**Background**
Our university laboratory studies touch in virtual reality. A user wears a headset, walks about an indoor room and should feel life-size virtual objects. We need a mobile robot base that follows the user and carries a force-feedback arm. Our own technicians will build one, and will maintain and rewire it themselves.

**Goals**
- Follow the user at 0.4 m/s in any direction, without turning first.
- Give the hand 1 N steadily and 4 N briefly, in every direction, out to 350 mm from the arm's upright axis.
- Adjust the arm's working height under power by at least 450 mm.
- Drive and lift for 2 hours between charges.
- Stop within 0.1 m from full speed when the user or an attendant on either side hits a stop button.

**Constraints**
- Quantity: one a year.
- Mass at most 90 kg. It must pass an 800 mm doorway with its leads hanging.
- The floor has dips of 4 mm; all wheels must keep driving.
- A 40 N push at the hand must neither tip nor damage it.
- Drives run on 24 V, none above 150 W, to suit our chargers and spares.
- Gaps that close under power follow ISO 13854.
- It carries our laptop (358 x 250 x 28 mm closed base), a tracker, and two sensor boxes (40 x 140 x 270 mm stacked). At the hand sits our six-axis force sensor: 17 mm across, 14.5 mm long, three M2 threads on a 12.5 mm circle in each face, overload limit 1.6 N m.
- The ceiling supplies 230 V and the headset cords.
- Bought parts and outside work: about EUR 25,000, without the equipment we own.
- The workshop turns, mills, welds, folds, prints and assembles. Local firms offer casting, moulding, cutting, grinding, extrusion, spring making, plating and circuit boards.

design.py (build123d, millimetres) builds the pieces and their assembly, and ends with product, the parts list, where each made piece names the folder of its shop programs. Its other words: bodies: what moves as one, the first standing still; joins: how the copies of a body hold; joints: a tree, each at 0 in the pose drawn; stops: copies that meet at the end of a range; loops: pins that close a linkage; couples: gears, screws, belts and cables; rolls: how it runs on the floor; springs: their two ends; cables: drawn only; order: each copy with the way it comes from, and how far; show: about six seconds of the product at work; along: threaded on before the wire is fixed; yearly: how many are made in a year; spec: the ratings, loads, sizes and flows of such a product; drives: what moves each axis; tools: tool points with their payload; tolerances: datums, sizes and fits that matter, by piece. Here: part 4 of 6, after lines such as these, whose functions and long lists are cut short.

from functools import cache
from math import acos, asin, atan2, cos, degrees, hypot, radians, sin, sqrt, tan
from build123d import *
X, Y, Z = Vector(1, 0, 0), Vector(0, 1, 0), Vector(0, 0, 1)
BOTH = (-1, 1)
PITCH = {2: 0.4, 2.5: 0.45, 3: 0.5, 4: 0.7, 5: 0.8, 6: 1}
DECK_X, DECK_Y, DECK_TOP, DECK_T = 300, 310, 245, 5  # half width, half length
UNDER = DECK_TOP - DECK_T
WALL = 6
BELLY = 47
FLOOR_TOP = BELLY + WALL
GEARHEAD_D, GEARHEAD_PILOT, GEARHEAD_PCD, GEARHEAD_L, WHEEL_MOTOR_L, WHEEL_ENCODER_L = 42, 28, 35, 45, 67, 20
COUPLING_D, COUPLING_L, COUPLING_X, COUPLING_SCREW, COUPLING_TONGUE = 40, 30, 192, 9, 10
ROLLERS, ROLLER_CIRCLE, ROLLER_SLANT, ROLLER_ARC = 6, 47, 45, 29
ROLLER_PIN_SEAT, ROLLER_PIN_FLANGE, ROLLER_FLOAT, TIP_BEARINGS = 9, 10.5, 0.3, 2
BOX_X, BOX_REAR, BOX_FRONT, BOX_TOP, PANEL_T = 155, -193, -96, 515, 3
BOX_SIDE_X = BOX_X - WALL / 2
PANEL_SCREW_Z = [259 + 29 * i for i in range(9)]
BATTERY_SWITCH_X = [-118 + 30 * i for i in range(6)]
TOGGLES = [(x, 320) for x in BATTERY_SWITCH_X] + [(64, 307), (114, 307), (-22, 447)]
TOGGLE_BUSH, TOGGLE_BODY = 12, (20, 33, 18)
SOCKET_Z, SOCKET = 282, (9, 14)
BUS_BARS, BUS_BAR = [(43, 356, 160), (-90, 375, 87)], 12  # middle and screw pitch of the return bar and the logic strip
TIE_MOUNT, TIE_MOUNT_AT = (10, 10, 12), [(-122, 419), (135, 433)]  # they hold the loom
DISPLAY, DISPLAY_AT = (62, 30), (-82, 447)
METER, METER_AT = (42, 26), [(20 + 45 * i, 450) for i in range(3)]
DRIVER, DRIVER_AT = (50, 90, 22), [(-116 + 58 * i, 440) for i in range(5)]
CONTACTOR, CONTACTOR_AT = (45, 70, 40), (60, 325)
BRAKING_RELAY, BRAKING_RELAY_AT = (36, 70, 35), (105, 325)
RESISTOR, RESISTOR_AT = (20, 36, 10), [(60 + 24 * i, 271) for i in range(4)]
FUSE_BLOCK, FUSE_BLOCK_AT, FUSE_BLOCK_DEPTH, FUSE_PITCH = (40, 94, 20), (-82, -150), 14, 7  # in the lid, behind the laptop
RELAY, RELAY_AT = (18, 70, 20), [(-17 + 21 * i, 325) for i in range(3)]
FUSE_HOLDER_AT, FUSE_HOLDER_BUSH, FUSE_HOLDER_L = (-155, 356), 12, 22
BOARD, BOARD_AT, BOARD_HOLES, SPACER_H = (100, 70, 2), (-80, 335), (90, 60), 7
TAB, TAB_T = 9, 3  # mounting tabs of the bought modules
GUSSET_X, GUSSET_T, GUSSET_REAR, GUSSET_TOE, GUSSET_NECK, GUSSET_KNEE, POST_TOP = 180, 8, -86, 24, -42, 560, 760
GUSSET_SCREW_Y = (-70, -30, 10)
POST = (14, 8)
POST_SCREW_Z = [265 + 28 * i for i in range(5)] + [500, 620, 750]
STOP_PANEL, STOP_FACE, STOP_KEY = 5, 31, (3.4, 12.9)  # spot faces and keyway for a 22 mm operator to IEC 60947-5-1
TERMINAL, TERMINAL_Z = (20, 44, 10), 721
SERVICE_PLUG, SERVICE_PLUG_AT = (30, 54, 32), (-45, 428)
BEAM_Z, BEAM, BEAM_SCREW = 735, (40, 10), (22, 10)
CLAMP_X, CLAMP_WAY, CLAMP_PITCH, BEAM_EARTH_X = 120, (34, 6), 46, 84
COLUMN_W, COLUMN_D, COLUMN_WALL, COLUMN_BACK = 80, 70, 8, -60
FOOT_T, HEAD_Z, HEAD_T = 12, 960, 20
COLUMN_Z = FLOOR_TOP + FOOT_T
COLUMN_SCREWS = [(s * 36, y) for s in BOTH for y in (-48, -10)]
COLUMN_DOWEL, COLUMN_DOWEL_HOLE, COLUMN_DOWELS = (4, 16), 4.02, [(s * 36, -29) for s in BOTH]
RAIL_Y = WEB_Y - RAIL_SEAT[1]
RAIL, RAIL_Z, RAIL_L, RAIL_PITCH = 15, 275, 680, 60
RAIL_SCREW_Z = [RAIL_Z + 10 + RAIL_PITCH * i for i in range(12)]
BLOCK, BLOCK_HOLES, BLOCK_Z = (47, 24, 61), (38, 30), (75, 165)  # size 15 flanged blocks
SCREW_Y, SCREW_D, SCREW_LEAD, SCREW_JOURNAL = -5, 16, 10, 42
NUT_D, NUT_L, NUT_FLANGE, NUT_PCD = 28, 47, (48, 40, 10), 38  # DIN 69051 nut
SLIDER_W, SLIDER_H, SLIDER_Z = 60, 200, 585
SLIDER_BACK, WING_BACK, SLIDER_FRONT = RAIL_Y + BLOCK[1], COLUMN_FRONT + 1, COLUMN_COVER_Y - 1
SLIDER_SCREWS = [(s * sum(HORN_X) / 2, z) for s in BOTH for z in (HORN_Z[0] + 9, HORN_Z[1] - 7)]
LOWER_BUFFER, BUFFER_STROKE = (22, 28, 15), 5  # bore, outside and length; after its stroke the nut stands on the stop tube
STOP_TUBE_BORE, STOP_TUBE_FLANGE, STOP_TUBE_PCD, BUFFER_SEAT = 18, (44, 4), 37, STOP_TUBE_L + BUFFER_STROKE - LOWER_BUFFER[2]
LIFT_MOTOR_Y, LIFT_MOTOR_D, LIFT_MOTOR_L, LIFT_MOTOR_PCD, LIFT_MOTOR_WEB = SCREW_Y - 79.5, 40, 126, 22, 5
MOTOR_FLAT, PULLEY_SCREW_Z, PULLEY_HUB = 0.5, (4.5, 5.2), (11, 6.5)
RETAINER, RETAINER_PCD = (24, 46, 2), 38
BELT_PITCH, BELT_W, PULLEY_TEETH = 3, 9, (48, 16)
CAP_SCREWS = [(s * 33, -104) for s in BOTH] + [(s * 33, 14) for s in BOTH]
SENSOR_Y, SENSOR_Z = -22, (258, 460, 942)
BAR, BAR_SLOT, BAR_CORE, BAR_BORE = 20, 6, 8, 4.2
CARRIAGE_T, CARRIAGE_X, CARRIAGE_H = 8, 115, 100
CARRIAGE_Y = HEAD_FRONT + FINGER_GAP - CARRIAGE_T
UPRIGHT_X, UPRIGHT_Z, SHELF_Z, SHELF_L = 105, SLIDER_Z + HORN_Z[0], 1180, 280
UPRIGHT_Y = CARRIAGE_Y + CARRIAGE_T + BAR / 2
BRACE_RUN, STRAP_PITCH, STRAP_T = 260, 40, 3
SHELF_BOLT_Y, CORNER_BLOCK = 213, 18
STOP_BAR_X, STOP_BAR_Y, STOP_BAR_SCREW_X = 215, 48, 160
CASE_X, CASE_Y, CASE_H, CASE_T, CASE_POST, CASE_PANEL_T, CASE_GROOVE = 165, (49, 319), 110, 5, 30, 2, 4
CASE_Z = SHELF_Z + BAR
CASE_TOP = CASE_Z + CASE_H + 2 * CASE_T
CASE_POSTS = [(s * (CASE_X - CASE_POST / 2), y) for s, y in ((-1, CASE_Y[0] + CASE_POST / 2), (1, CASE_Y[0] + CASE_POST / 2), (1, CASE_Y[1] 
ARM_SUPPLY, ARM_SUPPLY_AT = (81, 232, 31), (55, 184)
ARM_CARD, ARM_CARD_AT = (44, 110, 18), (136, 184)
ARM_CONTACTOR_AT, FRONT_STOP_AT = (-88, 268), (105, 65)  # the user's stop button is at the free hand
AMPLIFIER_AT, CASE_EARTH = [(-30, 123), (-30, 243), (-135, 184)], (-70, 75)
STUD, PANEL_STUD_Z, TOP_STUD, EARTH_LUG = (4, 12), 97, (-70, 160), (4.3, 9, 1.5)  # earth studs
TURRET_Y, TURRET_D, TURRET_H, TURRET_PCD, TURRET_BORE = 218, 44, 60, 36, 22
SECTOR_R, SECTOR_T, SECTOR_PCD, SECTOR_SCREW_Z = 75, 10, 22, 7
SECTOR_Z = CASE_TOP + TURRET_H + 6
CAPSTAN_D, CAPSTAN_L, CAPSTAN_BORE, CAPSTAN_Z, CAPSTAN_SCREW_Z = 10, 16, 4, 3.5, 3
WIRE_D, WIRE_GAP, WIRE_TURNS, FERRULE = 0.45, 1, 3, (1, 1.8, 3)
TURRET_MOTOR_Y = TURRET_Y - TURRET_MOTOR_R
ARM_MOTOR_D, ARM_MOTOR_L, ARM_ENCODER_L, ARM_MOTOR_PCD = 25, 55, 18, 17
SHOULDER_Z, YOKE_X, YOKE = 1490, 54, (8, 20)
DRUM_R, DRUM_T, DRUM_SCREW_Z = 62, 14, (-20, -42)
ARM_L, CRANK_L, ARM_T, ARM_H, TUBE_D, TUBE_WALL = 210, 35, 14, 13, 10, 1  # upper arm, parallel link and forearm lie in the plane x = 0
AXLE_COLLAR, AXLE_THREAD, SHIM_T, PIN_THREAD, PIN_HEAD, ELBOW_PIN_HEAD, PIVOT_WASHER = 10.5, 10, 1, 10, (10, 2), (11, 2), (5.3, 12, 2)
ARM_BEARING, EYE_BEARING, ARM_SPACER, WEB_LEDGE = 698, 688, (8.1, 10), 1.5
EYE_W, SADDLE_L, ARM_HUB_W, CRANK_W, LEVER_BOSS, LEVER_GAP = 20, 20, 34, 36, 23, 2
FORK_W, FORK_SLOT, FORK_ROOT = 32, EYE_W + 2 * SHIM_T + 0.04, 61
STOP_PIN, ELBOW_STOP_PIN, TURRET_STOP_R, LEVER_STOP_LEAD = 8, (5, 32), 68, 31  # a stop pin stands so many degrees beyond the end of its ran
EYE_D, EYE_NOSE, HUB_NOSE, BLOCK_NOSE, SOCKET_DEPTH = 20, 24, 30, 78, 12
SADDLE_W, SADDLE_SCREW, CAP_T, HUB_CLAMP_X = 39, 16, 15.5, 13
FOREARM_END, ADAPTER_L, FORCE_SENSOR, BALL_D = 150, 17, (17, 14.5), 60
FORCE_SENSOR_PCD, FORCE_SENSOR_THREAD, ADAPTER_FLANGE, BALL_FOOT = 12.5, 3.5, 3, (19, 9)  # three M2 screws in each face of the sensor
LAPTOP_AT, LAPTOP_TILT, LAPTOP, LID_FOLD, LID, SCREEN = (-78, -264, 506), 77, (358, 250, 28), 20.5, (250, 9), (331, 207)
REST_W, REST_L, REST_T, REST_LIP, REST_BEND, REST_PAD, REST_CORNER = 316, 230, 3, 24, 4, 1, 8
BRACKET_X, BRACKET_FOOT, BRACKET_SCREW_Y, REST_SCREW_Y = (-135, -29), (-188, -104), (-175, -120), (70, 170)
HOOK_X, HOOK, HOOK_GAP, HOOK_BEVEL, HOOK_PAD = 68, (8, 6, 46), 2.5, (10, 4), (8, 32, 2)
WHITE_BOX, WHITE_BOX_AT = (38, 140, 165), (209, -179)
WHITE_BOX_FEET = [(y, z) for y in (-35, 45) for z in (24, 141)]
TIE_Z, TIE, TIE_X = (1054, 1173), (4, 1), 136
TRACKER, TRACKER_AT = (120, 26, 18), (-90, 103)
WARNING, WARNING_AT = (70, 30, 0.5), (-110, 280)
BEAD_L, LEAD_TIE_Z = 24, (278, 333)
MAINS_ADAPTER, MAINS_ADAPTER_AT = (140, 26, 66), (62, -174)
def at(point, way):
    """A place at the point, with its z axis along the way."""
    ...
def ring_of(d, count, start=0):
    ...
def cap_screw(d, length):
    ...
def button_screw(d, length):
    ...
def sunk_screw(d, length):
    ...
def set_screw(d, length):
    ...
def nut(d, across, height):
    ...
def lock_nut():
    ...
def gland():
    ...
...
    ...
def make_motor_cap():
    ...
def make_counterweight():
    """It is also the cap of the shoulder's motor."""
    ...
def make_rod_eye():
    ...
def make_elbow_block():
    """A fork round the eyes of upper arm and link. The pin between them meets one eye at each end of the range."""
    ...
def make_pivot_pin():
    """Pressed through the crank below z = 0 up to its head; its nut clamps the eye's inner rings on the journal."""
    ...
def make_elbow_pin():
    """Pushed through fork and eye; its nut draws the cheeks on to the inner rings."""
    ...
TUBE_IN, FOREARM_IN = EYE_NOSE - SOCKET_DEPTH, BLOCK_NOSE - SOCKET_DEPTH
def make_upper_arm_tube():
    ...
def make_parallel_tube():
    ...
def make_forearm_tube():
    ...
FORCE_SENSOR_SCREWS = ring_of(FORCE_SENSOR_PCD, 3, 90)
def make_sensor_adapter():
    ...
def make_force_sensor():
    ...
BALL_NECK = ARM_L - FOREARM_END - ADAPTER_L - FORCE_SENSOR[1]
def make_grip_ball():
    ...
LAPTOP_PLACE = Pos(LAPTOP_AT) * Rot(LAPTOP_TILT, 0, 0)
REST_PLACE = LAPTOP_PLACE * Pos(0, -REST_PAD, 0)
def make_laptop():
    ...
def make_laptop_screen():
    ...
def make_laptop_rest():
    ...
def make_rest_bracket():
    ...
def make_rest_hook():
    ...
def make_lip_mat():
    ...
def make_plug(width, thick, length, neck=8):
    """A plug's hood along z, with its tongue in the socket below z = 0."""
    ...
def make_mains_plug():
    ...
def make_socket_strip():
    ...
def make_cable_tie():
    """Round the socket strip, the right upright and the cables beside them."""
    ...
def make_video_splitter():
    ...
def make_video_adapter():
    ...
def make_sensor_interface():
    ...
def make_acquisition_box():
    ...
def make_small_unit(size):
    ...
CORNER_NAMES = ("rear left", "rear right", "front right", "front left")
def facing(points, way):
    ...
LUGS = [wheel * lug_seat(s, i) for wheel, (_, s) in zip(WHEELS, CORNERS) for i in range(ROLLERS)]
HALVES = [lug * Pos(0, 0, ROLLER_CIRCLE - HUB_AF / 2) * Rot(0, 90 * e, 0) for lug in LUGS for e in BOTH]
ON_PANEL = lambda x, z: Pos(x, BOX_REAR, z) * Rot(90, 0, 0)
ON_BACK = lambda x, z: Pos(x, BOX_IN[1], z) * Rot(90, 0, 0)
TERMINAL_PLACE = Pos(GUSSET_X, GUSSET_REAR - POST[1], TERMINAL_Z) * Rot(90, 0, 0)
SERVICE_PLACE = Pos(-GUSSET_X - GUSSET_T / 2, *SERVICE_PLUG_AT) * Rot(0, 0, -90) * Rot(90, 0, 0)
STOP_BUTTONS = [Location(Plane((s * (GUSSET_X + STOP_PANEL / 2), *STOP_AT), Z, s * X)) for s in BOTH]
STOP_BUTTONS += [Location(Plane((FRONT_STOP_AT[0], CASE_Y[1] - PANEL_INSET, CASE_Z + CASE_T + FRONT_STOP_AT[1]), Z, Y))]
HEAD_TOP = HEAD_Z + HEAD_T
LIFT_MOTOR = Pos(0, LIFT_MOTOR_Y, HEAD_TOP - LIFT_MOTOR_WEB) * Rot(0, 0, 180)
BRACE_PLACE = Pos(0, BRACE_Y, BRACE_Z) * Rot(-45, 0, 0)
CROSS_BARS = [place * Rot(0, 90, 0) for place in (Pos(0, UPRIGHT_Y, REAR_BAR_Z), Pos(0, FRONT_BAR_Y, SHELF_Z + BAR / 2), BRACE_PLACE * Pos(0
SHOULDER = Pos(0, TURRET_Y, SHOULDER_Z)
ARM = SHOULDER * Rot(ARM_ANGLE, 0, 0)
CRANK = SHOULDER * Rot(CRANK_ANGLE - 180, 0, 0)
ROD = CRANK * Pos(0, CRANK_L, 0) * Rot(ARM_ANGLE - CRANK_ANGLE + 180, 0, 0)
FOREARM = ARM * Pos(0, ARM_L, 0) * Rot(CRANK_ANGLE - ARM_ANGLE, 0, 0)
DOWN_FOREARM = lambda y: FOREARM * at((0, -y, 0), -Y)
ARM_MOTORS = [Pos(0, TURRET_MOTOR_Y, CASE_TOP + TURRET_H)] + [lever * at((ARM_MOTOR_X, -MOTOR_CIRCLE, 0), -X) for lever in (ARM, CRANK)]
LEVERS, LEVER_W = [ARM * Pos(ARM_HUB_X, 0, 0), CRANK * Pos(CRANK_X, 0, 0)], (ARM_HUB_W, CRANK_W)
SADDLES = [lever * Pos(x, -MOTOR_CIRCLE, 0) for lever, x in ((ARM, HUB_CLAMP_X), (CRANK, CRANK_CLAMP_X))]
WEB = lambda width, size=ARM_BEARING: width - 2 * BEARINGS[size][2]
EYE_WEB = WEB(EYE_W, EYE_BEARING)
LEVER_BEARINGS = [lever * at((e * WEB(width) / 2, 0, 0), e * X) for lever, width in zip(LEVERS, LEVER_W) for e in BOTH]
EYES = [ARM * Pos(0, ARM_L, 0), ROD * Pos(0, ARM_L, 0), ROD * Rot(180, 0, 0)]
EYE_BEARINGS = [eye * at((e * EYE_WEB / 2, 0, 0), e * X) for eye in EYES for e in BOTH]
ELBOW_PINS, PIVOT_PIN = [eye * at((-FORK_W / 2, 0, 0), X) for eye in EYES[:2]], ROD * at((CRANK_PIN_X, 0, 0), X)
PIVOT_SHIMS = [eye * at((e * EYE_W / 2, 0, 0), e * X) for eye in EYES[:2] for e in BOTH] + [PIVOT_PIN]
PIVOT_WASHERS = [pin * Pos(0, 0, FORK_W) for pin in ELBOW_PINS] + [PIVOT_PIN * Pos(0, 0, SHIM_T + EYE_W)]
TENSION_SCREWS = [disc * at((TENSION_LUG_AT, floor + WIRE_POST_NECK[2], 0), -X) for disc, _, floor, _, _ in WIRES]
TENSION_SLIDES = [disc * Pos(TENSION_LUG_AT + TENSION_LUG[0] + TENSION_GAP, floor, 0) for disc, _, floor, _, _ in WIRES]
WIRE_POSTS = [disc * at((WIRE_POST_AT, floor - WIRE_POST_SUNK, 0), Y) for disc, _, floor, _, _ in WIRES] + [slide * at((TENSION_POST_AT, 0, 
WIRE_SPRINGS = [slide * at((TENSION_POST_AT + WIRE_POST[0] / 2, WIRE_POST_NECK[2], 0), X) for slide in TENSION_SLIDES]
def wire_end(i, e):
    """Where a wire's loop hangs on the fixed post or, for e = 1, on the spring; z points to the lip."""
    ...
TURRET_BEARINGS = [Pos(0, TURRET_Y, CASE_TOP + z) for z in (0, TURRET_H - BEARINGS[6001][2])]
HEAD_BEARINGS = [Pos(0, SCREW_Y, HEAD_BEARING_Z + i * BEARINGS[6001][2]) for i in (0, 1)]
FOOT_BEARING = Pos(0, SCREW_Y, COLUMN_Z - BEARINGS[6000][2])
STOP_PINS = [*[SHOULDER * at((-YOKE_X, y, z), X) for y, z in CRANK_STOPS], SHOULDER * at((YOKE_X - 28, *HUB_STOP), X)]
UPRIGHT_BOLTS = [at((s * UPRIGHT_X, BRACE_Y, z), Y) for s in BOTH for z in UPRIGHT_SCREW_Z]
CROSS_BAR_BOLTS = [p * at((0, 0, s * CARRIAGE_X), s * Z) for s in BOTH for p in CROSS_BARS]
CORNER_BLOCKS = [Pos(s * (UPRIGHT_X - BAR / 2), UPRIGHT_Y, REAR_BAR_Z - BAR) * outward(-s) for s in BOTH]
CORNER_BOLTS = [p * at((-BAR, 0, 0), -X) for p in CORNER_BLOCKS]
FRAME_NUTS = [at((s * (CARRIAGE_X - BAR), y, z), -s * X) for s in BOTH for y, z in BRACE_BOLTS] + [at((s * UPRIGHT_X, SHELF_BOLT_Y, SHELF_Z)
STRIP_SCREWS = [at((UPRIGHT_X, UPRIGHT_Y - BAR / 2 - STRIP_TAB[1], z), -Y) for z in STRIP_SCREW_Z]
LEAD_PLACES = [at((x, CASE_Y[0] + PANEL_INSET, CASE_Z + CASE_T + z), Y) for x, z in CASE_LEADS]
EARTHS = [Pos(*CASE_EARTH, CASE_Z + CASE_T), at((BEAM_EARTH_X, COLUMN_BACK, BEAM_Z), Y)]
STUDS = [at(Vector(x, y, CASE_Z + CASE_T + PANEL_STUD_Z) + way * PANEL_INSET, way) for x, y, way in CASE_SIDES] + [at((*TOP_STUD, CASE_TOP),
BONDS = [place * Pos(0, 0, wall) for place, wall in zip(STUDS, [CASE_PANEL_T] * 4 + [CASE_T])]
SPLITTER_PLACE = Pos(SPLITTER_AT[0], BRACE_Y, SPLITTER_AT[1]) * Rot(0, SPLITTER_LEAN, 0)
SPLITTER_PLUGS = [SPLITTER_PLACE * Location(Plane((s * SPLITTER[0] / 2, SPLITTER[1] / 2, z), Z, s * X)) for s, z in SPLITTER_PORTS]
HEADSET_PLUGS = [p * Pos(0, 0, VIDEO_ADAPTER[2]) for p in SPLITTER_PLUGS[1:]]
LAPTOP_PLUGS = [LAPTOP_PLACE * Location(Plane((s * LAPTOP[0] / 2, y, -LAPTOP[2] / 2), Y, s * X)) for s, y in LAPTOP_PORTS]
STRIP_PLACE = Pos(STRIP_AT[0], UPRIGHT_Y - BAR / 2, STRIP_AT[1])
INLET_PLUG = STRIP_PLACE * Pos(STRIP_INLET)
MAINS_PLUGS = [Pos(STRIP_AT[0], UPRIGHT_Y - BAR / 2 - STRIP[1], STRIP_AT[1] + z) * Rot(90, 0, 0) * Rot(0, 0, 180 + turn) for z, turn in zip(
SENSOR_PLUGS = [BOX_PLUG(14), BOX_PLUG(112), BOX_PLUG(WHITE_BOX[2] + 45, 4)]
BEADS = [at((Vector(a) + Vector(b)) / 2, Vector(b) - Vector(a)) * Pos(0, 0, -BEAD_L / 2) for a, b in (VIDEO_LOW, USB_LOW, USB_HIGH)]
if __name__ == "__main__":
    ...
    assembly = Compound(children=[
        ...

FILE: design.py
        *[at((s * BOX_SIDE_X, BOX_REAR, z), -Y) * button_screw(3, 10) for s in BOTH for z in PANEL_SCREW_Z],  # Panel screw
        *[ON_PANEL(*p) * make_toggle() for p in TOGGLES],  # Toggle switch
        *[ON_PANEL(*p) * nut(TOGGLE_BUSH, 14, 2.5) for p in TOGGLES],  # Toggle nut
        ON_PANEL(*BUS_BARS[0][:2]) * make_bus_bar(BUS_BARS[0][2]),  # Return bar-1
        ON_PANEL(*BUS_BARS[1][:2]) * make_bus_bar(BUS_BARS[1][2]),  # Logic strip-1
        *[ON_PANEL(*p) * button_screw(3, 10) for p in BUS_BAR_SCREWS],  # Bus bar screw
        *[ON_PANEL(*p) * make_tie_mount() for p in TIE_MOUNT_AT],  # Tie mount
        *[ON_PANEL(*p) * button_screw(3, 10) for p in TIE_MOUNT_AT],  # Tie mount screw
        *[ON_PANEL(x, SOCKET_Z) * make_panel_unit((SOCKET[0] + 2, SOCKET[1] + 2), 12, 1, 14) for x in BATTERY_SWITCH_X],  # Charging socket
        ON_PANEL(*DISPLAY_AT) * make_panel_unit(DISPLAY, 2, 2, 18),  # Display-1
        *[ON_PANEL(*p) * make_panel_unit(METER, 2, 2, 20) for p in METER_AT],  # Voltmeter
        *[ON_BACK(*p) * tabbed_module(DRIVER) for p in DRIVER_AT],  # Servo driver
        *[p * tabbed_module(CONTACTOR) for p in (ON_BACK(*CONTACTOR_AT), Pos(*ARM_CONTACTOR_AT, CASE_Z + CASE_T))],  # Contactor
        ON_BACK(*BRAKING_RELAY_AT) * tabbed_module(BRAKING_RELAY),  # Braking relay-1
        *[ON_BACK(*p) * tabbed_module(RESISTOR) for p in RESISTOR_AT],  # Braking resistor
        Pos(*FUSE_BLOCK_AT, BOX_TOP) * make_fuse_block(),  # Fuse block-1
        *[Pos(x, y, BOX_TOP + TAB_T) * cap_screw(3, 10) for x, y in FUSE_BLOCK_SCREWS],  # Fuse block screw
        *[ON_BACK(*p) * tabbed_module(RELAY) for p in RELAY_AT],  # Undervoltage relay
        *[ON_BACK(*p) * Pos(0, 0, TAB_T) * cap_screw(3, 6) for p in BOX_MODULE_SCREWS],  # Driver screw
        ON_BACK(*BOARD_AT) * Pos(0, 0, SPACER_H) * make_controller_board(),  # Controller board-1
        *[ON_BACK(*BOARD_AT) * Pos(x, y, 0) * sleeve(3.2, 6, SPACER_H) for x, y in BOARD_SCREWS],  # Board spacer
        *[ON_BACK(*BOARD_AT) * Pos(x, y, SPACER_H + BOARD[2]) * cap_screw(3, 12) for x, y in BOARD_SCREWS],  # Board screw

        *[Pos(s * GUSSET_X, 0, 0) * make_gusset() for s in BOTH],  # Gusset
        *[at((s * GUSSET_X, y, UNDER), -Z) * cap_screw(4, 14) for s in BOTH for y in GUSSET_SCREW_Y],  # Gusset screw
        *[Pos(s * GUSSET_X, GUSSET_REAR, 0) * make_post() for s in BOTH],  # Post
        *[at((s * GUSSET_X, GUSSET_REAR - POST[1], z), -Y) * cap_screw(4, 16) for s in BOTH for z in POST_SCREW_Z],  # Post screw
        Pos(0, BEAM_Y, 0) * make_beam(),  # Beam-1
        *[at((s * (GUSSET_X + GUSSET_T / 2), BEAM_Y, z), s * X) * cap_screw(5, 20) for s in BOTH for z in BEAM_SCREW_Z],  # Beam end screw
        *[at((s * BEAM_SCREW[0], COLUMN_BACK - BEAM[1], z), -Y) * cap_screw(5, 16) for s in BOTH for z in BEAM_SCREW_Z],  # Beam screw
        Pos(CLAMP_X, COLUMN_BACK, BEAM_Z) * make_cable_clamp(),  # Cable clamp-1
        *[at((CLAMP_X + e * CLAMP_PITCH / 2, COLUMN_BACK + 3, BEAM_Z), Y) * cap_screw(3, 10) for e in BOTH],  # Cable clamp screw
        *[p * sleeve(*EARTH_LUG) for p in EARTHS + BONDS],  # Earth lug
        *[p * Pos(0, 0, EARTH_LUG[2]) * cap_screw(4, 6) for p in EARTHS],  # Earth screw
        *[p * stud(*STUD) for p in STUDS],  # Earth stud
        *[p * Pos(0, 0, EARTH_LUG[2]) * nut(4, 7, 3.2) for p in BONDS],  # Earth nut
        *[p * make_stop_button() for p in STOP_BUTTONS],  # Emergency stop button
        *[p * Pos(0, 0, -panel - 6) * sleeve(22, 29, 6) for p, panel in zip(STOP_BUTTONS, (STOP_PANEL, STOP_PANEL, CASE_PANEL_T))],  # Stop button nut
        TERMINAL_PLACE * tabbed_module(TERMINAL),  # Terminal block-1
        SERVICE_PLACE * tabbed_module(SERVICE_PLUG),  # Service plug-1
        *[place * Pos(u, v, TAB_T) * cap_screw(3, 10) for place, size in ((TERMINAL_PLACE, TERMINAL), (SERVICE_PLACE, SERVICE_PLUG)) for u, v in tab_holes(size)],  # Terminal screw
        Location() * make_column(),  # Column-1
        Pos(0, 0, FLOOR_TOP) * make_column_foot(),  # Column foot-1
        Pos(0, 0, HEAD_Z) * make_column_head(),  # Column head-1
        *[Pos(x, y, z - COLUMN_DOWEL[1] / 2) * dowel(*COLUMN_DOWEL) for z in (COLUMN_Z, HEAD_Z) for x, y in COLUMN_DOWELS],  # Column dowel
        Location() * make_column_cover(),  # Column cover-1
        *[p * sunk_screw(4, 12) for p in facing(COLUMN_COVER_SCREWS, Y)],  # Column cover screw
        *[at((x, y, BELLY), -Z) * cap_screw(4, 30) for x, y in COLUMN_SCREWS],  # Column foot screw
        *[Pos(x, y, HEAD_TOP) * cap_screw(4, 30) for x, y in COLUMN_SCREWS],  # Column head screw
        Pos(0, RAIL_Y, 0) * make_rail(),  # Lift rail-1
        *[at((0, RAIL_Y + RAIL - 5, z), Y) * cap_screw(4, 16) for z in RAIL_SCREW_Z],  # Rail screw
        *[Pos(0, RAIL_Y, SLIDER_Z + z) * make_rail_block() for z in BLOCK_Z],  # Rail block
        Pos(0, 0, SLIDER_Z) * make_slider(),  # Slider-1
        *[at((x, SLIDER_BACK + 22, SLIDER_Z + z), Y) * cap_screw(5, 30) for x, z in SLIDER_BLOCK_SCREWS],  # Rail block screw
        Pos(0, SCREW_Y, 0) * make_ball_screw(),  # Ball screw-1
        Pos(0, SCREW_Y, SLIDER_Z) * make_ball_nut(),  # Ball nut-1
        *[at((x, SCREW_Y + y, SLIDER_Z - NUT_FLANGE[2]), -Z) * cap_screw(5, 20) for x, y in NUT_SCREWS],  # Ball nut screw
        FOOT_BEARING * inner_ring(6000),  # Foot bearing inner ring-1
        FOOT_BEARING * outer_ring(6000),  # Foot bearing outer ring-1
        *[p * inner_ring(6001) for p in HEAD_BEARINGS],  # Head bearing inner ring
        *[p * outer_ring(6001) for p in HEAD_BEARINGS],  # Head bearing outer ring
        Pos(0, SCREW_Y, HEAD_TOP) * make_bearing_retainer(),  # Bearing retainer-1
        *[Pos(x, y, HEAD_TOP + RETAINER[2]) * button_screw(3, 10) for x, y in RETAINER_SCREWS],  # Retainer screw
        Pos(0, SCREW_Y, HEAD_TOP) * make_pulley(0),  # Screw pulley-1
        at((PULLEY_HUB[0], SCREW_Y, HEAD_TOP + PULLEY_SCREW_Z[0]), X) * set_screw(4, 6),  # Pulley screw, thread lock-1
        Pos(0, SCREW_Y, BELT_Z + BELT_W + 1.5) * nut(12, 18, 6),  # Pulley nut, thread lock-1
        LIFT_MOTOR * make_lift_motor(),  # Lift motor-1
        LIFT_MOTOR * make_motor_shaft(6, 19.9, 24),  # Lift motor shaft-1
        *[Pos(x, y, HEAD_TOP) * washer(3) for x, y in LIFT_MOTOR_SCREWS],  # Lift motor washer
        *[Pos(x, y, HEAD_TOP + 0.5) * cap_screw(3, 10) for x, y in LIFT_MOTOR_SCREWS],  # Lift motor screw
        LIFT_MOTOR * Pos(0, 0, LIFT_MOTOR_WEB) * make_pulley(1),  # Motor pulley-1
        LIFT_MOTOR * at((0, 7 - MOTOR_FLAT, LIFT_MOTOR_WEB + PULLEY_SCREW_Z[1]), Y) * set_screw(3, 4),  # Motor pulley screw, thread lock-1
        Pos(0, SCREW_Y, BELT_Z) * make_belt(),  # Lift belt-1
        Pos(0, 0, HEAD_TOP) * make_belt_cap(),  # Belt cap-1
        *[Pos(x, y, HEAD_TOP + 8) * cap_screw(3, 16) for x, y in CAP_SCREWS],  # Belt cap screw
        *[at((SLIDER_W / 2 + 1, SENSOR_Y, z), X) * make_proximity_switch() for z in SENSOR_Z],  # Limit switch
        *[at((COLUMN_W / 2, SENSOR_Y, z), X) * nut(8, 13, 4) for z in SENSOR_Z],  # Limit switch nut
        *[Pos(s * 21, SCREW_Y, HEAD_Z) * buffer(12, 10) for s in BOTH],  # Upper buffer
        Pos(0, STOP_BAR_Y, DECK_TOP + BAR / 2) * Rot(0, 90, 0) * make_stop_bar(),  # Stop bar-1
        *[Pos(s * STOP_BAR_SCREW_X, STOP_BAR_Y, DECK_TOP + BAR) * button_screw(5, 25) for s in BOTH],  # Stop bar screw
        Pos(0, SCREW_Y, COLUMN_Z) * make_stop_tube(),  # Stop tube-1
        *[Pos(x, SCREW_Y + y, COLUMN_Z + STOP_TUBE_FLANGE[1]) * cap_screw(3, 10) for x, y in STOP_TUBE_SCREWS],  # Stop tube screw
        Pos(0, SCREW_Y, COLUMN_Z + BUFFER_SEAT) * sleeve(*LOWER_BUFFER),  # Lower buffer-1

        Pos(0, CARRIAGE_Y, SLIDER_Z) * make_carriage_plate(),  # Carriage plate-1
        *[at((x, CARRIAGE_Y + CARRIAGE_T, SLIDER_Z + z), Y) * sunk_screw(5, 20) for x, z in SLIDER_SCREWS],  # Carriage screw
        *[Pos(s * UPRIGHT_X, UPRIGHT_Y, 0) * make_upright() for s in BOTH],  # Upright
        *[p * washer(5) for p in UPRIGHT_BOLTS + CROSS_BAR_BOLTS + FRAME_NUTS + CORNER_BOLTS],  # Frame washer
        *[p * Pos(0, 0, 1) * button_screw(5, 30) for p in UPRIGHT_BOLTS],  # Upright screw
        *[Pos(s * UPRIGHT_X, 0, SHELF_Z + BAR / 2) * Rot(-90, 0, 0) * make_shelf_rail() for s in BOTH],  # Shelf rail
        *[Pos(s * UPRIGHT_X, 0, 0) * BRACE_PLACE * make_brace() for s in BOTH],  # Brace
        *[p * make_cross_bar() for p in CROSS_BARS],  # Cross bar
        *[p * Pos(0, 0, 1) * button_screw(5, 30) for p in CROSS_BAR_BOLTS],  # Cross bar screw
        *[p * make_corner_block() for p in CORNER_BLOCKS],  # Corner block
        *[p * Pos(0, 0, 1) * button_screw(5, 35) for p in CORNER_BOLTS],  # Corner screw
        *[Location(Plane((s * (CARRIAGE_X + STRAP_T / 2), (a[0] + b[0]) / 2, (a[1] + b[1]) / 2), way, X)) * make_brace_strap() for s in BOTH for a, b, way in ((*BRACE_BOLTS[:2], Y), (*BRACE_BOLTS[2:], Z))],  # Brace strap
        *[at((s * (CARRIAGE_X + STRAP_T), y, z), s * X) * button_screw(5, 35) for s in BOTH for y, z in BRACE_BOLTS],  # Strap bolt
        *[p * Pos(0, 0, 1) * lock_nut() for p in FRAME_NUTS],  # Frame nut
        Pos(0, 0, CASE_Z) * make_case_base(),  # Case base-1
        *[Pos(s * UPRIGHT_X, UPRIGHT_Y, CASE_Z + CASE_T) * cap_screw(5, 40) for s in BOTH],  # Shelf screw
        *[Pos(s * UPRIGHT_X, SHELF_BOLT_Y, CASE_Z + CASE_T) * cap_screw(5, 35) for s in BOTH],  # Shelf bolt
        *[Pos(x, y, CASE_Z + CASE_T) * Rot(0, 0, 90 * i) * make_case_post() for i, (x, y) in enumerate(CASE_POSTS)],  # Case post
        *[at((x, y, CASE_Z), -Z) * cap_screw(5, 16) for x, y in CASE_POSTS],  # Case base screw
        *[Pos(s * (CASE_X - PANEL_INSET - CASE_PANEL_T / 2), sum(CASE_Y) / 2, CASE_Z + CASE_T) * Rot(0, 0, 90) * make_case_side_panel() for s in BOTH],  # Case side panel
        Pos(0, CASE_Y[0] + PANEL_INSET + CASE_PANEL_T / 2, CASE_Z + CASE_T) * make_case_rear_panel(),  # Case rear panel-1
        Pos(0, CASE_Y[1] - PANEL_INSET - CASE_PANEL_T / 2, CASE_Z + CASE_T) * make_case_front_panel(),  # Case front panel-1
        Pos(*ARM_SUPPLY_AT, CASE_Z + CASE_T) * tabbed_module(ARM_SUPPLY),  # Arm power supply-1
        Pos(*ARM_CARD_AT, CASE_Z + CASE_T) * tabbed_module(ARM_CARD),  # Arm interface card-1
        *[Pos(*p, CASE_Z + CASE_T) * tabbed_module(DRIVER) for p in AMPLIFIER_AT],  # Arm amplifier
        *[Pos(x, y, CASE_Z + CASE_T + TAB_T) * cap_screw(3, 8) for x, y in CASE_MODULE_SCREWS],  # Amplifier screw
        Pos(0, 0, CASE_TOP - CASE_T) * make_case_top(),  # Case top-1
        *[Pos(x, y, CASE_TOP) * sunk_screw(5, 16) for x, y in CASE_POSTS],  # Case top screw
        Pos(*ARM_LEAD, CASE_TOP - CASE_T) * grommet(CASE_LEAD_D, CASE_T),  # Case top grommet-1
        LEAD_PLACES[0] * Rot(180, 0, 0) * gland(),  # Mains gland-1
        LEAD_PLACES[0] * Pos(0, 0, CASE_PANEL_T) * nut(12, 18, 6),  # Gland nut-1
        LEAD_PLACES[1] * grommet(CASE_LEAD_D, CASE_PANEL_T),  # Panel grommet-1
        Pos(*TRACKER_AT, CASE_TOP) * make_small_unit(TRACKER),  # Tracker station-1
        Pos(*WARNING_AT, CASE_TOP) * make_strip(WARNING),  # Warning label-1

        Pos(0, TURRET_Y, CASE_TOP) * make_turret_housing(),  # Turret housing-1
        Pos(0, TURRET_MOTOR_Y, CASE_TOP) * make_motor_stand(),  # Motor stand-1
        *[at((x, y, CASE_TOP - CASE_T), -Z) * cap_screw(3, 12) for x, y in TURRET_SCREWS + STAND_SCREWS],  # Turret housing screw
        *[p * inner_ring(6001) for p in TURRET_BEARINGS],  # Turret bearing inner ring
        *[p * outer_ring(6001) for p in TURRET_BEARINGS],  # Turret bearing outer ring
        Pos(0, TURRET_Y, CASE_TOP) * make_turret_shaft(),  # Turret shaft-1
        Pos(0, TURRET_Y, CASE_TOP - 1) * sleeve(12.1, 17, 1),  # Turret shim-1

        Pos(0, TURRET_Y, CASE_TOP - 7) * nut(12, 18, 6),  # Turret nut, thread lock-1
        Pos(0, TURRET_Y, SECTOR_Z) * make_turret_sector(),  # Turret sector-1
        *[Pos(x, TURRET_Y + y, SECTOR_Z + SECTOR_SCREW_Z) * cap_screw(3, 12) for x, y in ring_of(SECTOR_PCD, 3, 90)],  # Sector screw
        *[SHOULDER * Pos(s * (YOKE_X + YOKE[0] / 2), 0, 0) * make_yoke_post() for s in BOTH],  # Yoke post
        *[at((x, TURRET_Y + y, SECTOR_Z), -Z) * cap_screw(3, 16) for x, y in YOKE_SCREWS],  # Yoke screw
        SHOULDER * make_drum(),  # Drum-1
        *[SHOULDER * at((s * (YOKE_X + YOKE[0]), 0, z), s * X) * cap_screw(3, 16) for s in BOTH for z in DRUM_SCREW_Z],  # Drum screw
        SHOULDER * make_shoulder_axle(),  # Shoulder axle-1
        SHOULDER * make_stop_block(),  # Stop block-1
        *[p * dowel(STOP_PIN, 28) for p in STOP_PINS],  # Lever stop pin
        *[Pos(x, TURRET_Y + y, SECTOR_Z + SECTOR_T - 20) * dowel(STOP_PIN, 20) for x, y in TURRET_STOPS],  # Turret stop pin
        *[SHOULDER * at((s * (YOKE_X + YOKE[0]), 0, 0), s * X) * cap_screw(4, 16) for s in BOTH],  # Axle screw
        ARM * make_arm_hub(),  # Arm hub-1
        CRANK * make_elbow_crank(),  # Elbow crank-1
        *[p * inner_ring(ARM_BEARING) for p in LEVER_BEARINGS],  # Shoulder bearing inner ring
        *[p * outer_ring(ARM_BEARING) for p in LEVER_BEARINGS],  # Shoulder bearing outer ring
        LEVERS[0] * at((-WEB(ARM_HUB_W) / 2, 0, 0), X) * sleeve(*ARM_SPACER, WEB(ARM_HUB_W)),  # Shoulder spacer-1
        LEVERS[1] * at((-WEB(CRANK_W) / 2, 0, 0), X) * sleeve(*ARM_SPACER, WEB(CRANK_W)),  # Crank spacer-1
        SADDLES[0] * make_counterweight(),  # Counterweight-1
        SADDLES[1] * make_motor_cap(),  # Motor cap-1
        *[p * at((0, -CAP_T, e * SADDLE_SCREW), -Y) * cap_screw(3, 22) for p in SADDLES for e in BOTH],  # Motor cap screw
        *[p * make_arm_motor() for p in ARM_MOTORS],  # Arm motor
        *[p * make_motor_shaft(4, 14.9, 15) for p in ARM_MOTORS],  # Arm motor shaft
        *[p * Pos(0, 0, CAPSTAN_Z) * make_capstan() for p in ARM_MOTORS],  # Capstan
        *[p * at((0, CAPSTAN_BORE / 2 - MOTOR_FLAT + 3, CAPSTAN_Z + CAPSTAN_SCREW_Z), Y) * set_screw(3, 3) for p in ARM_MOTORS],  # Capstan screw, thread lock
        *[p * make_wire_post() for p in WIRE_POSTS],  # Wire post
        *[p * make_tension_slide() for p in TENSION_SLIDES],  # Tension slide
        *[p * cap_screw(3, 25) for p in TENSION_SCREWS],  # Tension screw, thread lock
        *[p * make_wire_spring() for p in WIRE_SPRINGS],  # Wire spring
        *[wire_end(i, e) * Pos(0, 0, 1) * sleeve(*FERRULE) for i in range(3) for e in BOTH],  # Wire ferrule
        *[ARM_MOTORS[0] * Pos(x, y, 3) * cap_screw(2, 6) for x, y in ring_of(ARM_MOTOR_PCD, 2)],  # Turret motor screw
        ARM * at((0, HUB_NOSE - SOCKET_DEPTH, 0), Y) * make_upper_arm_tube(),  # Upper arm tube-1
        ROD * at((0, TUBE_IN, 0), Y) * make_parallel_tube(),  # Parallel tube-1
        *[eye * make_rod_eye() for eye in EYES],  # Rod eye
        *[p * inner_ring(EYE_BEARING) for p in EYE_BEARINGS],  # Eye bearing inner ring
        *[p * outer_ring(EYE_BEARING) for p in EYE_BEARINGS],  # Eye bearing outer ring
        *[eye * at((-EYE_WEB / 2, 0, 0), X) * sleeve(*ARM_SPACER, EYE_WEB) for eye in EYES],  # Eye spacer
        PIVOT_PIN * make_pivot_pin(),  # Pivot pin-1
        *[p * make_elbow_pin() for p in ELBOW_PINS],  # Elbow pin
        *[p * sleeve(*ARM_SPACER, SHIM_T) for p in PIVOT_SHIMS],  # Pivot shim
        *[p * sleeve(*PIVOT_WASHER) for p in PIVOT_WASHERS],  # Pivot washer
        *[p * Pos(0, 0, PIVOT_WASHER[2]) * lock_nut() for p in PIVOT_WASHERS],  # Pivot nut
        FOREARM * make_elbow_block(),  # Elbow block-1
        FOREARM * at((-FORK_W / 2, -CRANK_L / 2, 0), X) * dowel(*ELBOW_STOP_PIN),  # Elbow stop pin-1
        DOWN_FOREARM(FOREARM_IN) * make_forearm_tube(),  # Forearm tube-1
        DOWN_FOREARM(FOREARM_END) * make_sensor_adapter(),  # Sensor adapter-1
        DOWN_FOREARM(FOREARM_END + ADAPTER_L) * make_force_sensor(),  # Force sensor-1
        DOWN_FOREARM(ARM_L) * make_grip_ball(),  # Grip ball-1
        *[DOWN_FOREARM(FOREARM_END + ADAPTER_L - ADAPTER_FLANGE) * at((x, y, 0), -Z) * cap_screw(2, 6) for x, y in FORCE_SENSOR_SCREWS],  # Force sensor screw
        *[DOWN_FOREARM(ARM_L - BALL_NECK + BALL_FOOT[1]) * Pos(x, y, 0) * cap_screw(2, 12) for x, y in FORCE_SENSOR_SCREWS],  # Grip ball screw

        *[Pos(x, 0, 0) * make_rest_bracket() for x in BRACKET_X],  # Rest bracket
        *[at((x, y, BOX_TOP - WALL), -Z) * cap_screw(3, 12) for x in BRACKET_X for y in BRACKET_SCREW_Y],  # Bracket screw
        REST_PLACE * make_laptop_rest(),  # Laptop rest-1
        REST_PLACE * Pos(0, 0, -12) * Rot(-90, 0, 0) * make_strip((REST_W - 16, 20, REST_PAD)),  # Rest pad-1
        *[REST_PLACE * Pos(x - LAPTOP_AT[0], y, -LAPTOP[2]) * sunk_screw(3, 10) for x in BRACKET_X for y in REST_SCREW_Y],  # Rest screw
        REST_PLACE * Pos(0, 0, REST_LIP - 7.5) * Rot(-90, 0, 0) * make_lip_mat(),  # Lip mat-1
        *[REST_PLACE * Pos(s * HOOK_X, 0, HOOK_GAP) * make_rest_hook() for s in BOTH],  # Rest hook
        *[REST_PLACE * Pos(s * HOOK_X, HOOK[2] - HOOK_BEVEL[0] - HOOK_PAD[1] / 2, HOOK_GAP - HOOK_PAD[2]) * make_strip(HOOK_PAD) for s in BOTH],  # Hook pad
        *[REST_PLACE * at((s * HOOK_X, -REST_T, HOOK_GAP + HOOK[1] / 2), -Y) * button_screw(3, 10) for s in BOTH],  # Hook screw
        LAPTOP_PLACE * make_laptop(),  # Laptop-1
        LAPTOP_PLACE * make_laptop_screen(),  # Laptop screen-1
        Pos(*MAINS_ADAPTER_AT, BOX_TOP) * make_small_unit(MAINS_ADAPTER),  # Laptop adapter-1
        Pos(*WHITE_BOX_AT, DECK_TOP) * make_sensor_interface(),  # Sensor interface box-1
        *[Pos(*WHITE_BOX_AT, DECK_TOP) * at((-WHITE_BOX[0] / 2, y, z), X) * buffer(18, 4) for y, z in WHITE_BOX_FEET],  # Interface box foot
        Pos(*WHITE_BOX_AT, DECK_TOP + WHITE_BOX[2]) * make_acquisition_box(),  # Acquisition box-1
        STRIP_PLACE * make_socket_strip(),  # Socket strip-1
        STRIP_SCREWS[0] * button_screw(5, 35),  # Strip bolt-1
        STRIP_SCREWS[1] * button_screw(5, 10),  # Strip screw-1
        INLET_PLUG * make_plug(24, 16, 36, 9),  # Breakaway plug-1
        *[Pos(0, 0, z) * make_cable_tie() for z in TIE_Z],  # Cable tie
        SPLITTER_PLACE * make_video_splitter(),  # Video splitter-1
        *[p * make_mains_plug() for p in MAINS_PLUGS],  # Mains plug
        *[p * make_plug(34, 15, 34) for p in (LAPTOP_PLUGS[0], SPLITTER_PLUGS[0])],  # Video plug
        *[p * make_video_adapter() for p in SPLITTER_PLUGS[1:]],  # Video adapter
        *[p * make_plug(33, 15, 36) for p in HEADSET_PLUGS],  # Headset plug
        *[p * make_plug(16, 8, 26, 6) for p in LAPTOP_PLUGS[1:4]],  # USB plug
        LAPTOP_PLUGS[4] * make_plug(10, 9, 14, 6),  # Laptop power plug-1
        BEADS[0] * sleeve(6, 15, BEAD_L),  # Video ferrite-1
        *[p * sleeve(4, 13, BEAD_L) for p in BEADS[1:]],  # USB ferrite
        SENSOR_PLUGS[0] * make_plug(10, 9, 20, 6),  # Sensor plug-1
        SENSOR_PLUGS[1] * make_plug(66, 16, 36, 11),  # Interface plug-1
        SENSOR_PLUGS[2] * make_plug(40, 15, 34, 11),  # Acquisition plug-1
    ])


# ---------------------------------------------------------------- product

AL, BARE, BLACK = "aluminium 6061-T6", "aluminium", "black anodised"
MADE = {
    (AL, BARE): ["Floor", "Long wall", "Cross wall", "End wall", "Side wall", "Spring plate", "Rib", "Batten", "Rear deck", "Centre deck", "Front deck", "Battery frame", "Battery post", "Battery clamp",
                 "Left hub", "Right hub", "Left cheek", "Right cheek", "Motor plate", "Left module top", "Right module top", "Motor cover", "Module bottom", "Module back",
                 "Link", "Pivot lug", "Spring ear", "Box floor", "Box side", "Right box side", "Box lid", "Box back", "Switch panel", "Gusset", "Post", "Beam", "Column", "Column foot", "Column cover", "Stop tube", "Bearing retainer",
                 "Carriage plate", "Brace strap", "Corner block", "Case base", "Case post", "Capstan", "Tension slide", "Sensor adapter"],
    (AL, BLACK): ["Column head", "Slider", "Case top", "Case side panel", "Case rear panel", "Case front panel", "Turret housing", "Motor stand", "Turret sector", "Yoke post",
                  "Drum", "Stop block", "Arm hub", "Elbow crank", "Motor cap", "Rod eye", "Elbow block", "Rest bracket", "Rest hook"],
    ("aluminium 6063-T6", BARE): ["Stop bar", "Upright", "Shelf rail", "Brace", "Cross bar"],
    ("aluminium 7075-T6", BARE): ["Roller lug", "Pivot pin", "Elbow pin"],
    ("aluminium 7075-T6", BLACK): ["Upper arm tube", "Parallel tube", "Forearm tube"],
    ("aluminium 5052-H32", BLACK): ["Laptop rest"],
    ("stainless steel 303", "stainless steel"): ["Wheel shaft", "Guide rod", "Turret shaft"],
    ("alloy steel 42CrMo4", "blackened steel"): ["Shoulder axle", "Roller pin"],
    ("mild steel S235", "blackened steel"): ["Counterweight"],
    ("brass C360", "brass"): ["Guide tube"],
    ("acetal (POM)", "white plastic"): ["Half roller"],
    ("spring steel", "#e2570f paint"): ["Outer spring"],
    ("spring steel", "#79bfe3 paint"): ["Inner spring"],
    ("spring steel", "steel"): ["Wire spring"],
    ("PA12", "black plastic"): ["Belt cap", "Grip ball"],
    ("FR4", "green"): ["Controller board"],
}
STANDARD = {
    "ISO4762 M2x6": ["Turret motor screw", "Force sensor screw"],
    "ISO4762 M2x12": ["Grip ball screw"],
    "ISO4762 M3x6": ["Driver screw"],
    "ISO4762 M3x8": ["Ear screw", "Amplifier screw"],
    "ISO4762 M3x10": ["Lug screw, thread lock", "Lift motor screw", "Terminal screw", "Cable clamp screw", "Stop tube screw", "Fuse block screw"],
    "ISO4762 M3x12": ["Floor screw", "Cross wall screw", "End wall screw", "Side wall screw", "Spring plate screw", "Deck edge screw", "Cover screw", "Module bottom screw", "Board screw", "Turret housing screw", "Sector screw", "Bracket screw"],
    "ISO4762 M3x16": ["Belt cap screw", "Yoke screw", "Drum screw"],
    "ISO4762 M3x22": ["Motor cap screw"],
    "ISO4762 M3x25": ["Tension screw, thread lock"],
    "ISO4762 M4x6": ["Earth screw"],
    "ISO4762 M4x12": ["Box floor screw"],
    "ISO4762 M4x14": ["Module top screw", "Module back screw", "Gusset screw"],
    "ISO4762 M4x16": ["Batten screw", "Gearmotor screw", "Post screw", "Rail screw", "Axle screw"],
    "ISO4762 M4x30": ["Column foot screw", "Column head screw"],
    "ISO4762 M5x16": ["Module pivot screw", "Body pivot screw", "Beam screw", "Case base screw", "Battery clamp screw"],
    "ISO4762 M5x20": ["Beam end screw", "Ball nut screw", "Battery post screw"],
    "ISO4762 M5x30": ["Rail block screw"],
    "ISO4762 M5x35": ["Shelf bolt"],
    "ISO4762 M5x40": ["Shelf screw"],
    "ISO7380 M2.5x6": ["Roller screw, thread lock"],
    "ISO7380 M3x10": ["Box back screw", "Panel screw", "Hook screw", "Bus bar screw", "Tie mount screw", "Retainer screw"],
    "ISO7380 M3x12": ["Box side screw"],
    "ISO7380 M3x16": ["Cover end screw"],
    "ISO7380 M5x8": ["Droop screw, thread lock"],
    "ISO7380 M5x10": ["Strip screw"],
    "ISO7380 M5x25": ["Stop bar screw"],
    "ISO7380 M5x30": ["Upright screw", "Cross bar screw"],
    "ISO7380 M5x35": ["Strap bolt", "Strip bolt", "Corner screw"],
    "ISO10642 M3x10": ["Rest screw"],
    "ISO10642 M3x12": ["Deck wall screw"],
    "ISO10642 M4x12": ["Column cover screw"],
    "ISO10642 M5x16": ["Case top screw"],
    "ISO10642 M5x20": ["Carriage screw"],
    "ISO4026 M3x3": ["Capstan screw, thread lock"],
    "ISO4026 M3x4": ["Motor pulley screw, thread lock"],
    "ISO4026 M3x6": ["Roller pin screw, thread lock"],
    "ISO4026 M4x6": ["Pulley screw, thread lock"],
    "ISO4026 M5x12": ["Coupling screw, thread lock"],
    "ISO7040 M5": ["Frame nut", "Pivot nut"],
    "ISO4032 M4": ["Earth nut"],
    "ISO4035 M8x1": ["Limit switch nut"],
    "ISO4035 M12x1": ["Pulley nut, thread lock", "Turret nut, thread lock"],
    "ISO4035 M12x1.5": ["Gland nut"],
    "ISO7089 M3": ["Lift motor washer"],
    "ISO7089 M5": ["Frame washer"],
    "ISO2338 4x16": ["Column dowel"],
    "ISO2338 4x40": ["Cross pin"],
    "ISO2338 5x28": ["Lower eye pin"],
    "ISO2338 5x32": ["Upper eye pin", "Elbow stop pin"],
    "ISO2338 6x24": ["Link pin"],
    "ISO2338 8x20": ["Turret stop pin"],
    "ISO2338 8x28": ["Lever stop pin"],
    "GLAND M12": ["Mains gland"],
    "STUD M4x12": ["Earth stud"],
    "FOOT 12x10": ["Upper buffer"],
    "FOOT 18x4": ["Interface box foot"],
}
BEARING_USE = {"Root": 688, "Tip": 684, "Wheel": 6901, "Foot": 6000, "Head": 6001, "Turret": 6001, "Shoulder": ARM_BEARING, "Eye": EYE_BEARING}


def thread(d, start, way, length, male=False, pitch=None):
    return {"male": male, "d": d, "pitch": pitch or PITCH[d], "from": list(start), "to": list(Vector(start) + way * length)}


def unit(name, finish, grams, material="steel", threads=()):
    return {"bought": name, "finish": finish, "grams": grams, "material": material, **({"threads": list(threads)} if threads else {})}


GEARMOTOR = "geared DC servo motor 42 mm, 24 V 60 W, 43:1, with 500-line encoder"
LIFT_DRIVE = "DC servo motor 40 mm, 24 V 150 W, 0.18 N m, with 500-line encoder and power-off brake 0.4 N m"
ARM_DRIVE = "coreless DC motor 25 mm, 24 V 20 W, 0.03 N m, with 1000-line encoder"
BALL_SCREW, GUIDE, COMPUTER = "ball screw 16 x 10 with flanged nut, ends machined", "profile rail 15 with two flanged blocks", "laptop 15.4 inch, 19.5 V 130 W"
UNITS = {
    "Battery": unit("sealed lead-acid battery 12 V 7 Ah, AGM", "black plastic", 2100, "ABS"),
    "Battery fuse": unit("push-on fuse holder with blade fuse 30 A", "black plastic", 5, "PA6"),
    "Battery pad": unit("self-adhesive foam strip 20 x 10", "black rubber", 4, "foam"),
    "Wheel gearmotor": unit(GEARMOTOR, "steel", 655, threads=[thread(4, (0, y, z), -X, 10) for y, z in ring_of(GEARHEAD_PCD, 4, 45)]),
    "Gearmotor shaft": unit(GEARMOTOR, "steel", 45),
    "Coupling": unit("Oldham coupling 40 x 30, bores 12, 9 N m", BARE, 85, AL, [thread(5, (e * COUPLING_SCREW, 0, COUPLING_D / 2), -Z, 14) for e in BOTH]),
    "Link bush": unit("flanged plain bush 6 x 8 x 10", "dark grey plastic", 0.4, "acetal (POM)"),
    "Toggle switch": unit("toggle switch, 2 poles, on-on, 28 V 30 A", "chrome", 30, threads=[thread(TOGGLE_BUSH, (0, 0, 7), -Z, 7 + PANEL_T, True, 0.75)]),
    "Toggle nut": unit("switch nut M12 x 0.75, 14 across", "chrome", 1.2, threads=[thread(TOGGLE_BUSH, (0, 0, 0), Z, 2.5, pitch=0.75)]),
    **{name: unit(sold, "black plastic", grams, "PA6", [thread(3, (e * pitch / 2, 0, -PANEL_T), -Z, 9) for e in BOTH])
       for (name, sold, grams), (_, _, pitch) in zip((("Return bar", "insulated bus bar 60 A, 16 ways", 60), ("Logic strip", "terminal strip 15 A, 8 ways", 25)), BUS_BARS)},
    "Charging socket": unit("snap-in socket, 2 poles, 9 A", "white plastic", 3, "PA6"),
    "Display": unit("snap-in character display 5 V, blue", "#2a8fe8 plastic", 30, "ABS"),
    "Voltmeter": unit("snap-in panel voltmeter 30 V", "#1f7a55 plastic", 18, "ABS"),
    "Servo driver": unit("DC servo driver 24 V 10 A, encoder and limit inputs, RS-485, ready contact 1 A", BLACK, 110, AL),
    "Contactor": unit("contactor, 2 poles 32 A, an auxiliary and a mirror contact, coil 24 V with diode", "grey plastic", 240, "PA6"),
    "Braking relay": unit("relay, 4 changeover contacts 28 V 10 A, coil 24 V", "grey plastic", 110, "PA6"),
    "Braking resistor": unit("wirewound resistor 3.3 ohm 10 W in an aluminium case", BARE, 10, AL),
    "Fuse block": unit("panel fuse block with cover, wired from behind; blade fuses 20 A, 25 A, 2 x 2 A and 6 x 5 A", "black plastic", 90, "PA6"),
    "Fuse holder": unit("panel fuse holder with fuse 3 A", "black plastic", 6, "PA6", [thread(FUSE_HOLDER_BUSH, (0, 0, 0), -Z, 12, True, 0.75)]),
    "Fuse holder nut": unit("switch nut M12 x 0.75, 14 across", "chrome", 1.2, threads=[thread(FUSE_HOLDER_BUSH, (0, 0, 0), Z, 2.5, pitch=0.75)]),
    "Undervoltage relay": unit("undervoltage relay 24 V, opens under 21 V, closes over 23.5 V, contact 5 A", "grey plastic", 30, "PA6"),
    "Motor plug": unit("flat latching plug for motor and encoder, 12 A", "white plastic", 2, "PA6"),
    "Board spacer": unit("spacer 3.2 x 6 x 7", "white plastic", 0.2, "PA6"),
    "Emergency stop button": unit("emergency stop button 22 mm for panels of 1 to 6, latching, 2 NC", "#d8281e plastic", 55, "PA6", [thread(22, (0, 0, -STOP_PANEL - 8), Z, 11.5, True, 1)]),
    "Stop button nut": unit("ring nut M22 x 1", "black plastic", 3, "PA6", [thread(22, (0, 0, 0), Z, 6, pitch=1)]),
    "Terminal block": unit("terminal block, 4 poles", "#1fa56f plastic", 12, "PA6"),
    "Service plug": unit("battery service plug 50 A", "#c0281e plastic", 40, "PC"),
    "Cable clamp": unit(f"saddle clamp for cables, way {CLAMP_WAY[0]} x {CLAMP_WAY[1]}", "black plastic", 2, "PA6"),
    "Cable tie": unit("cable tie 300 x 4", "black plastic", 1.2, "PA6"),
    "Tie mount": unit("screw-on mount for cable ties, M3", "white plastic", 1.2, "PA6", [thread(3, (0, 0, -PANEL_T), -Z, 8)]),
    "Earth lug": unit("toothed earth lug M4", "brass", 0.6, "brass"),
    "Lift rail": unit(GUIDE, "steel", 980),
    "Rail block": unit(GUIDE, "steel", 170, threads=[thread(5, (x, BLOCK[1], z), -Y, 10) for x, z in BLOCK_SCREWS]),
    "Ball screw": unit(BALL_SCREW, "steel", 1330, threads=[thread(12, (0, 0, HEAD_BEARING_Z + SCREW_JOURNAL), -Z, 9, True, 1)]),
    "Ball nut": unit(BALL_SCREW, "steel", 210),
    "Screw pulley": unit("timing pulley 3M, 48 teeth, bore 12", BARE, 55, AL, [thread(4, (PULLEY_HUB[0], 0, PULLEY_SCREW_Z[0]), -X, 5)]),
    "Motor pulley": unit("timing pulley 3M, 16 teeth, bore 6", BARE, 7, AL, [thread(3, (0, PULLEY_HUB[1], PULLEY_SCREW_Z[1]), -Y, 3.5)]),
    "Lift belt": unit("toothed belt 258-3M-9, 3 mm pitch", "black rubber", 6, "rubber"),
    "Lift motor": unit(LIFT_DRIVE, "blackened steel", 570, threads=[thread(3, (x, y, 0), -Z, 6) for x, y in ring_of(LIFT_MOTOR_PCD, 2)]),
    "Lift motor shaft": unit(LIFT_DRIVE, "steel", 10),
    "Limit switch": unit("inductive proximity switch M8, 24 V, 2 mm on all metals", "steel", 8, threads=[thread(8, (0, 0, 0), Z, 24, True, 1)]),
    "Lower buffer": unit("polyurethane buffer ring 22 x 28 x 15, 90 Shore A", "black rubber", 4, "rubber"),
    "Arm power supply": unit("power supply 230 V to 24 V 21 A, 500 W, fused, covered terminals", "zinc steel", 900),
    "Arm interface card": unit("USB motion interface, 3 encoder counters, 3 analogue outputs, watchdog", BLACK, 80, AL),
    "Arm amplifier": unit("current amplifier 24 V 7 A, analogue and enable inputs, encoder passed through", BLACK, 110, AL),
    "Arm motor": unit(ARM_DRIVE, "steel", 140, threads=[thread(2, (x, y, 0), -Z, 4) for x, y in ring_of(ARM_MOTOR_PCD, 2)]),
    "Arm motor shaft": unit(ARM_DRIVE, "steel", 3),
    "Force sensor": unit("six-axis force sensor 17 mm, 50 N and 0.5 N m, overload 250 N and 1.6 N m", "stainless steel", 9, AL, [thread(2, (x, y, z), way, FORCE_SENSOR_THREAD) for z, way in ((0, Z), (FORCE_SENSOR[1], -Z)) for x, y in FORCE_SENSOR_SCREWS]),
    "Turret shim": unit("shim ring 12 x 17 x 1", "steel", 0.9),
    "Shoulder spacer": unit("bearing spacer 8 x 10 x 22", BARE, 1.6, AL),
    "Crank spacer": unit("bearing spacer 8 x 10 x 24", BARE, 1.8, AL),
    "Eye spacer": unit("bearing spacer 8 x 10 x 10", BARE, 0.7, AL),
    "Pivot washer": unit("thick washer 5.3 x 12 x 2", "stainless steel", 1.4),
    "Pivot shim": unit("shim ring 8 x 10 x 1", "steel", 0.2),
    "Wire ferrule": unit("crimp sleeve for a loop in wire rope 0.45", "nickel", 0.05, "brass"),
    "Wire post": unit("grooved pin with neck DIN 1469 3 x 8", "steel", 0.4),
    "Rest pad": unit("self-adhesive rubber strip 20 x 1", "black rubber", 7, "rubber"),
    "Lip mat": unit("self-adhesive ribbed rubber strip 13 x 2", "black rubber", 5, "rubber"),
    "Hook pad": unit("self-adhesive felt strip 8 x 2", "black rubber", 0.1, "foam"),
    "Wall grommet": unit("rubber grommet for a hole of 28, wall 6", "black rubber", 2, "rubber"),
    "Module grommet": unit("rubber grommet for a hole of 14, wall 6, grey", "light grey plastic", 1, "rubber"),
    "Deck grommet": unit("rubber grommet for a hole of 16, wall 5", "black rubber", 1.1, "rubber"),
    "Lid grommet": unit("rubber grommet for a hole of 40, wall 6", "black rubber", 3, "rubber"),
    "Floor grommet": unit("rubber grommet for a hole of 40, wall 11", "black rubber", 4, "rubber"),
    "Case top grommet": unit("rubber grommet for a hole of 20, wall 5", "black rubber", 1.4, "rubber"),
    "Panel grommet": unit("rubber grommet for a hole of 20, wall 2", "black rubber", 1.1, "rubber"),
    "Tracker station": unit("ultrasonic and inertial tracker station", "light grey plastic", 40, "ABS"),
    "Warning label": unit("self-adhesive label 70 x 30, warning against leaning on the case", "#f2cf1d plastic", 1, "PVC"),
    "Laptop": unit(COMPUTER, "#15181b plastic", 2300, "ABS"),
    "Laptop screen": unit(COMPUTER, "#c9dde3 plastic", 400, "ABS"),
    "Laptop adapter": unit("mains adapter 230 V to 19.5 V 130 W, fused", "black plastic", 420, "PC V0"),
    "Sensor interface box": unit("force sensor interface box 5 V", "white paint", 450, AL),
    "Acquisition box": unit("data acquisition box, powered by USB, 5 V 2.5 W", "black paint", 350, AL),
    "Socket strip": unit("socket strip 230 V 10 A, 3 earthed sockets, appliance inlet, screw tabs, switched and fused", "white plastic", 280, "ABS V0"),
    "Video splitter": unit("video splitter 230 V 5 W", "black paint", 220),
    "Mains plug": unit("earthed angle plug 230 V", "black plastic", 40, "PVC"),
    "Video plug": unit("15-pin D-shell plug", "#2b56c8 plastic", 25, "PVC"),
    "Video adapter": unit("adapter DVI to 15-pin D-shell", "black plastic", 22, "PVC"),
    "Headset plug": unit("15-pin D-shell plug, grey", "light grey plastic", 25, "PVC"),
    "USB plug": unit("USB plug", "black plastic", 8, "PVC"),
    "Laptop power plug": unit("barrel plug 7.4", "black plastic", 4, "PVC"),
    "Breakaway plug": unit("appliance connector IEC 60320 C13", "black plastic", 20, "PVC"),
    "Video ferrite": unit("ferrite bead for a cable of 6", "black plastic", 14),
    "USB ferrite": unit("ferrite bead for a cable of 4", "black plastic", 11),
    "Sensor plug": unit("round push-pull plug", "chrome", 8),
    "Interface plug": unit("68-pin D-shell plug", "nickel", 45),
    "Acquisition plug": unit("68-pin micro D-shell plug", "nickel", 35),
}
PIECES = {name: {"folder": name.lower().replace(" ", "_"), "material": material, "finish": finish} for (material, finish), names in MADE.items() for name in names}
PIECES |= {name: {"bought": size} | ({"finish": "stainless steel"} if size.startswith("ISO") else {}) for size, names in STANDARD.items() for name in names} | UNITS
PIECES |= {f"{use} bearing {ring} ring": {"bought": f"BEARING {size}"} for use, size in BEARING_USE.items() for ring in ("inner", "outer")}
PIECES["Outer spring"]["folder"] = PIECES["Inner spring"]["folder"] = "spring"


def some(name, count=1, lot=0):
    """The names of one lot of so many copies."""
    return [f"{name}-{lot * count + i + 1}" for i in range(count)]


def one(name, lot=0):
    return f"{name}-{lot + 1}"


def rings(use, lot):
    return [one(f"{use} bearing inner ring", lot), one(f"{use} bearing outer ring", lot)]


def handed(name, k):
    return one(("Left ", "Right ")[k % 2] + name, k // 2)


def spot(place, point=(0, 0, 0)):
    return [round(v, 4) for v in (place * Pos(point)).position]


def way_of(place, way=Z):
    return [round(v, 6) for v in (place * Pos(way)).position - place.position]


def put(copies, way=None, travel=30):
    step = {"put": [copies] if isinstance(copies, str) else copies}
    return step if way is None else step | {"from": list(way), "travel": travel}


def led(copies, *moves):
    """A step by several straight moves, from the place outward."""
    return put(copies) | {"path": [list(move) for move in moves]}


def group(name, *steps):
    return {"group": name, "steps": list(steps)}


def hinge(name, on, moves, place, way, **more):
    return {"name": name, "type": "hinge", "on": on, "moves": moves, "at": spot(place), "axis": way_of(place, way), **more}


bodies, joins, joints, loops, stops, springs, drives, corner_steps = {"chassis": ["Floor-1"]}, [], [], [], [], [], [], []


def seat_bearing(use, lot, shaft, bore, shaft_body, housing_body):
    # Inner rings are a light push fit on shafts of nominal size, and the ball screw can slide in its foot bearing
    inner, outer = rings(use, lot)
    joins.extend([[inner, shaft, "press"], [outer, bore, "press"]])
    bodies.setdefault(shaft_body, []).append(inner)
    bodies.setdefault(housing_body, []).append(outer)


def wheel_steps(k):
    """Lugs, pins and rollers of one wheel, with their bodies and joints."""
    wheel, steps = f"{CORNER_NAMES[k]} wheel", []
    for i in range(k * ROLLERS, (k + 1) * ROLLERS):
        up, pin = way_of(LUGS[i]), one("Roller pin", i)
        joins.append([pin, one("Roller lug", i), "press"])
        steps += [put(one("Roller lug", i), up), put(some("Lug screw, thread lock", 2, i), up, 45), put(pin, way_of(LUGS[i], X), 80), put(one("Roller pin screw, thread lock", i), up, 12)]
    for i in range(2 * k * ROLLERS, 2 * (k + 1) * ROLLERS):
        roller, half, out = f"roller {i + 1}", one("Half roller", i), way_of(HALVES[i])
        bodies[roller] = [half]
        joints.append(hinge(roller, wheel, roller, HALVES[i], Z))
        tips = range(TIP_BEARINGS * i, TIP_BEARINGS * (i + 1))
        for use, lot in [("Root", i), *(("Tip", j) for j in tips)]:
            seat_bearing(use, lot, one("Roller pin", i // 2), half, wheel, roller)
        steps += [group(roller, put(half), put(rings("Root", i), way_of(HALVES[i], -Z), 8), *[put(rings("Tip", j), out, 12) for j in tips]), put(f"@{roller}", out, 40), put(one("Roller screw, thread lock", i), out, 10)]
    return steps
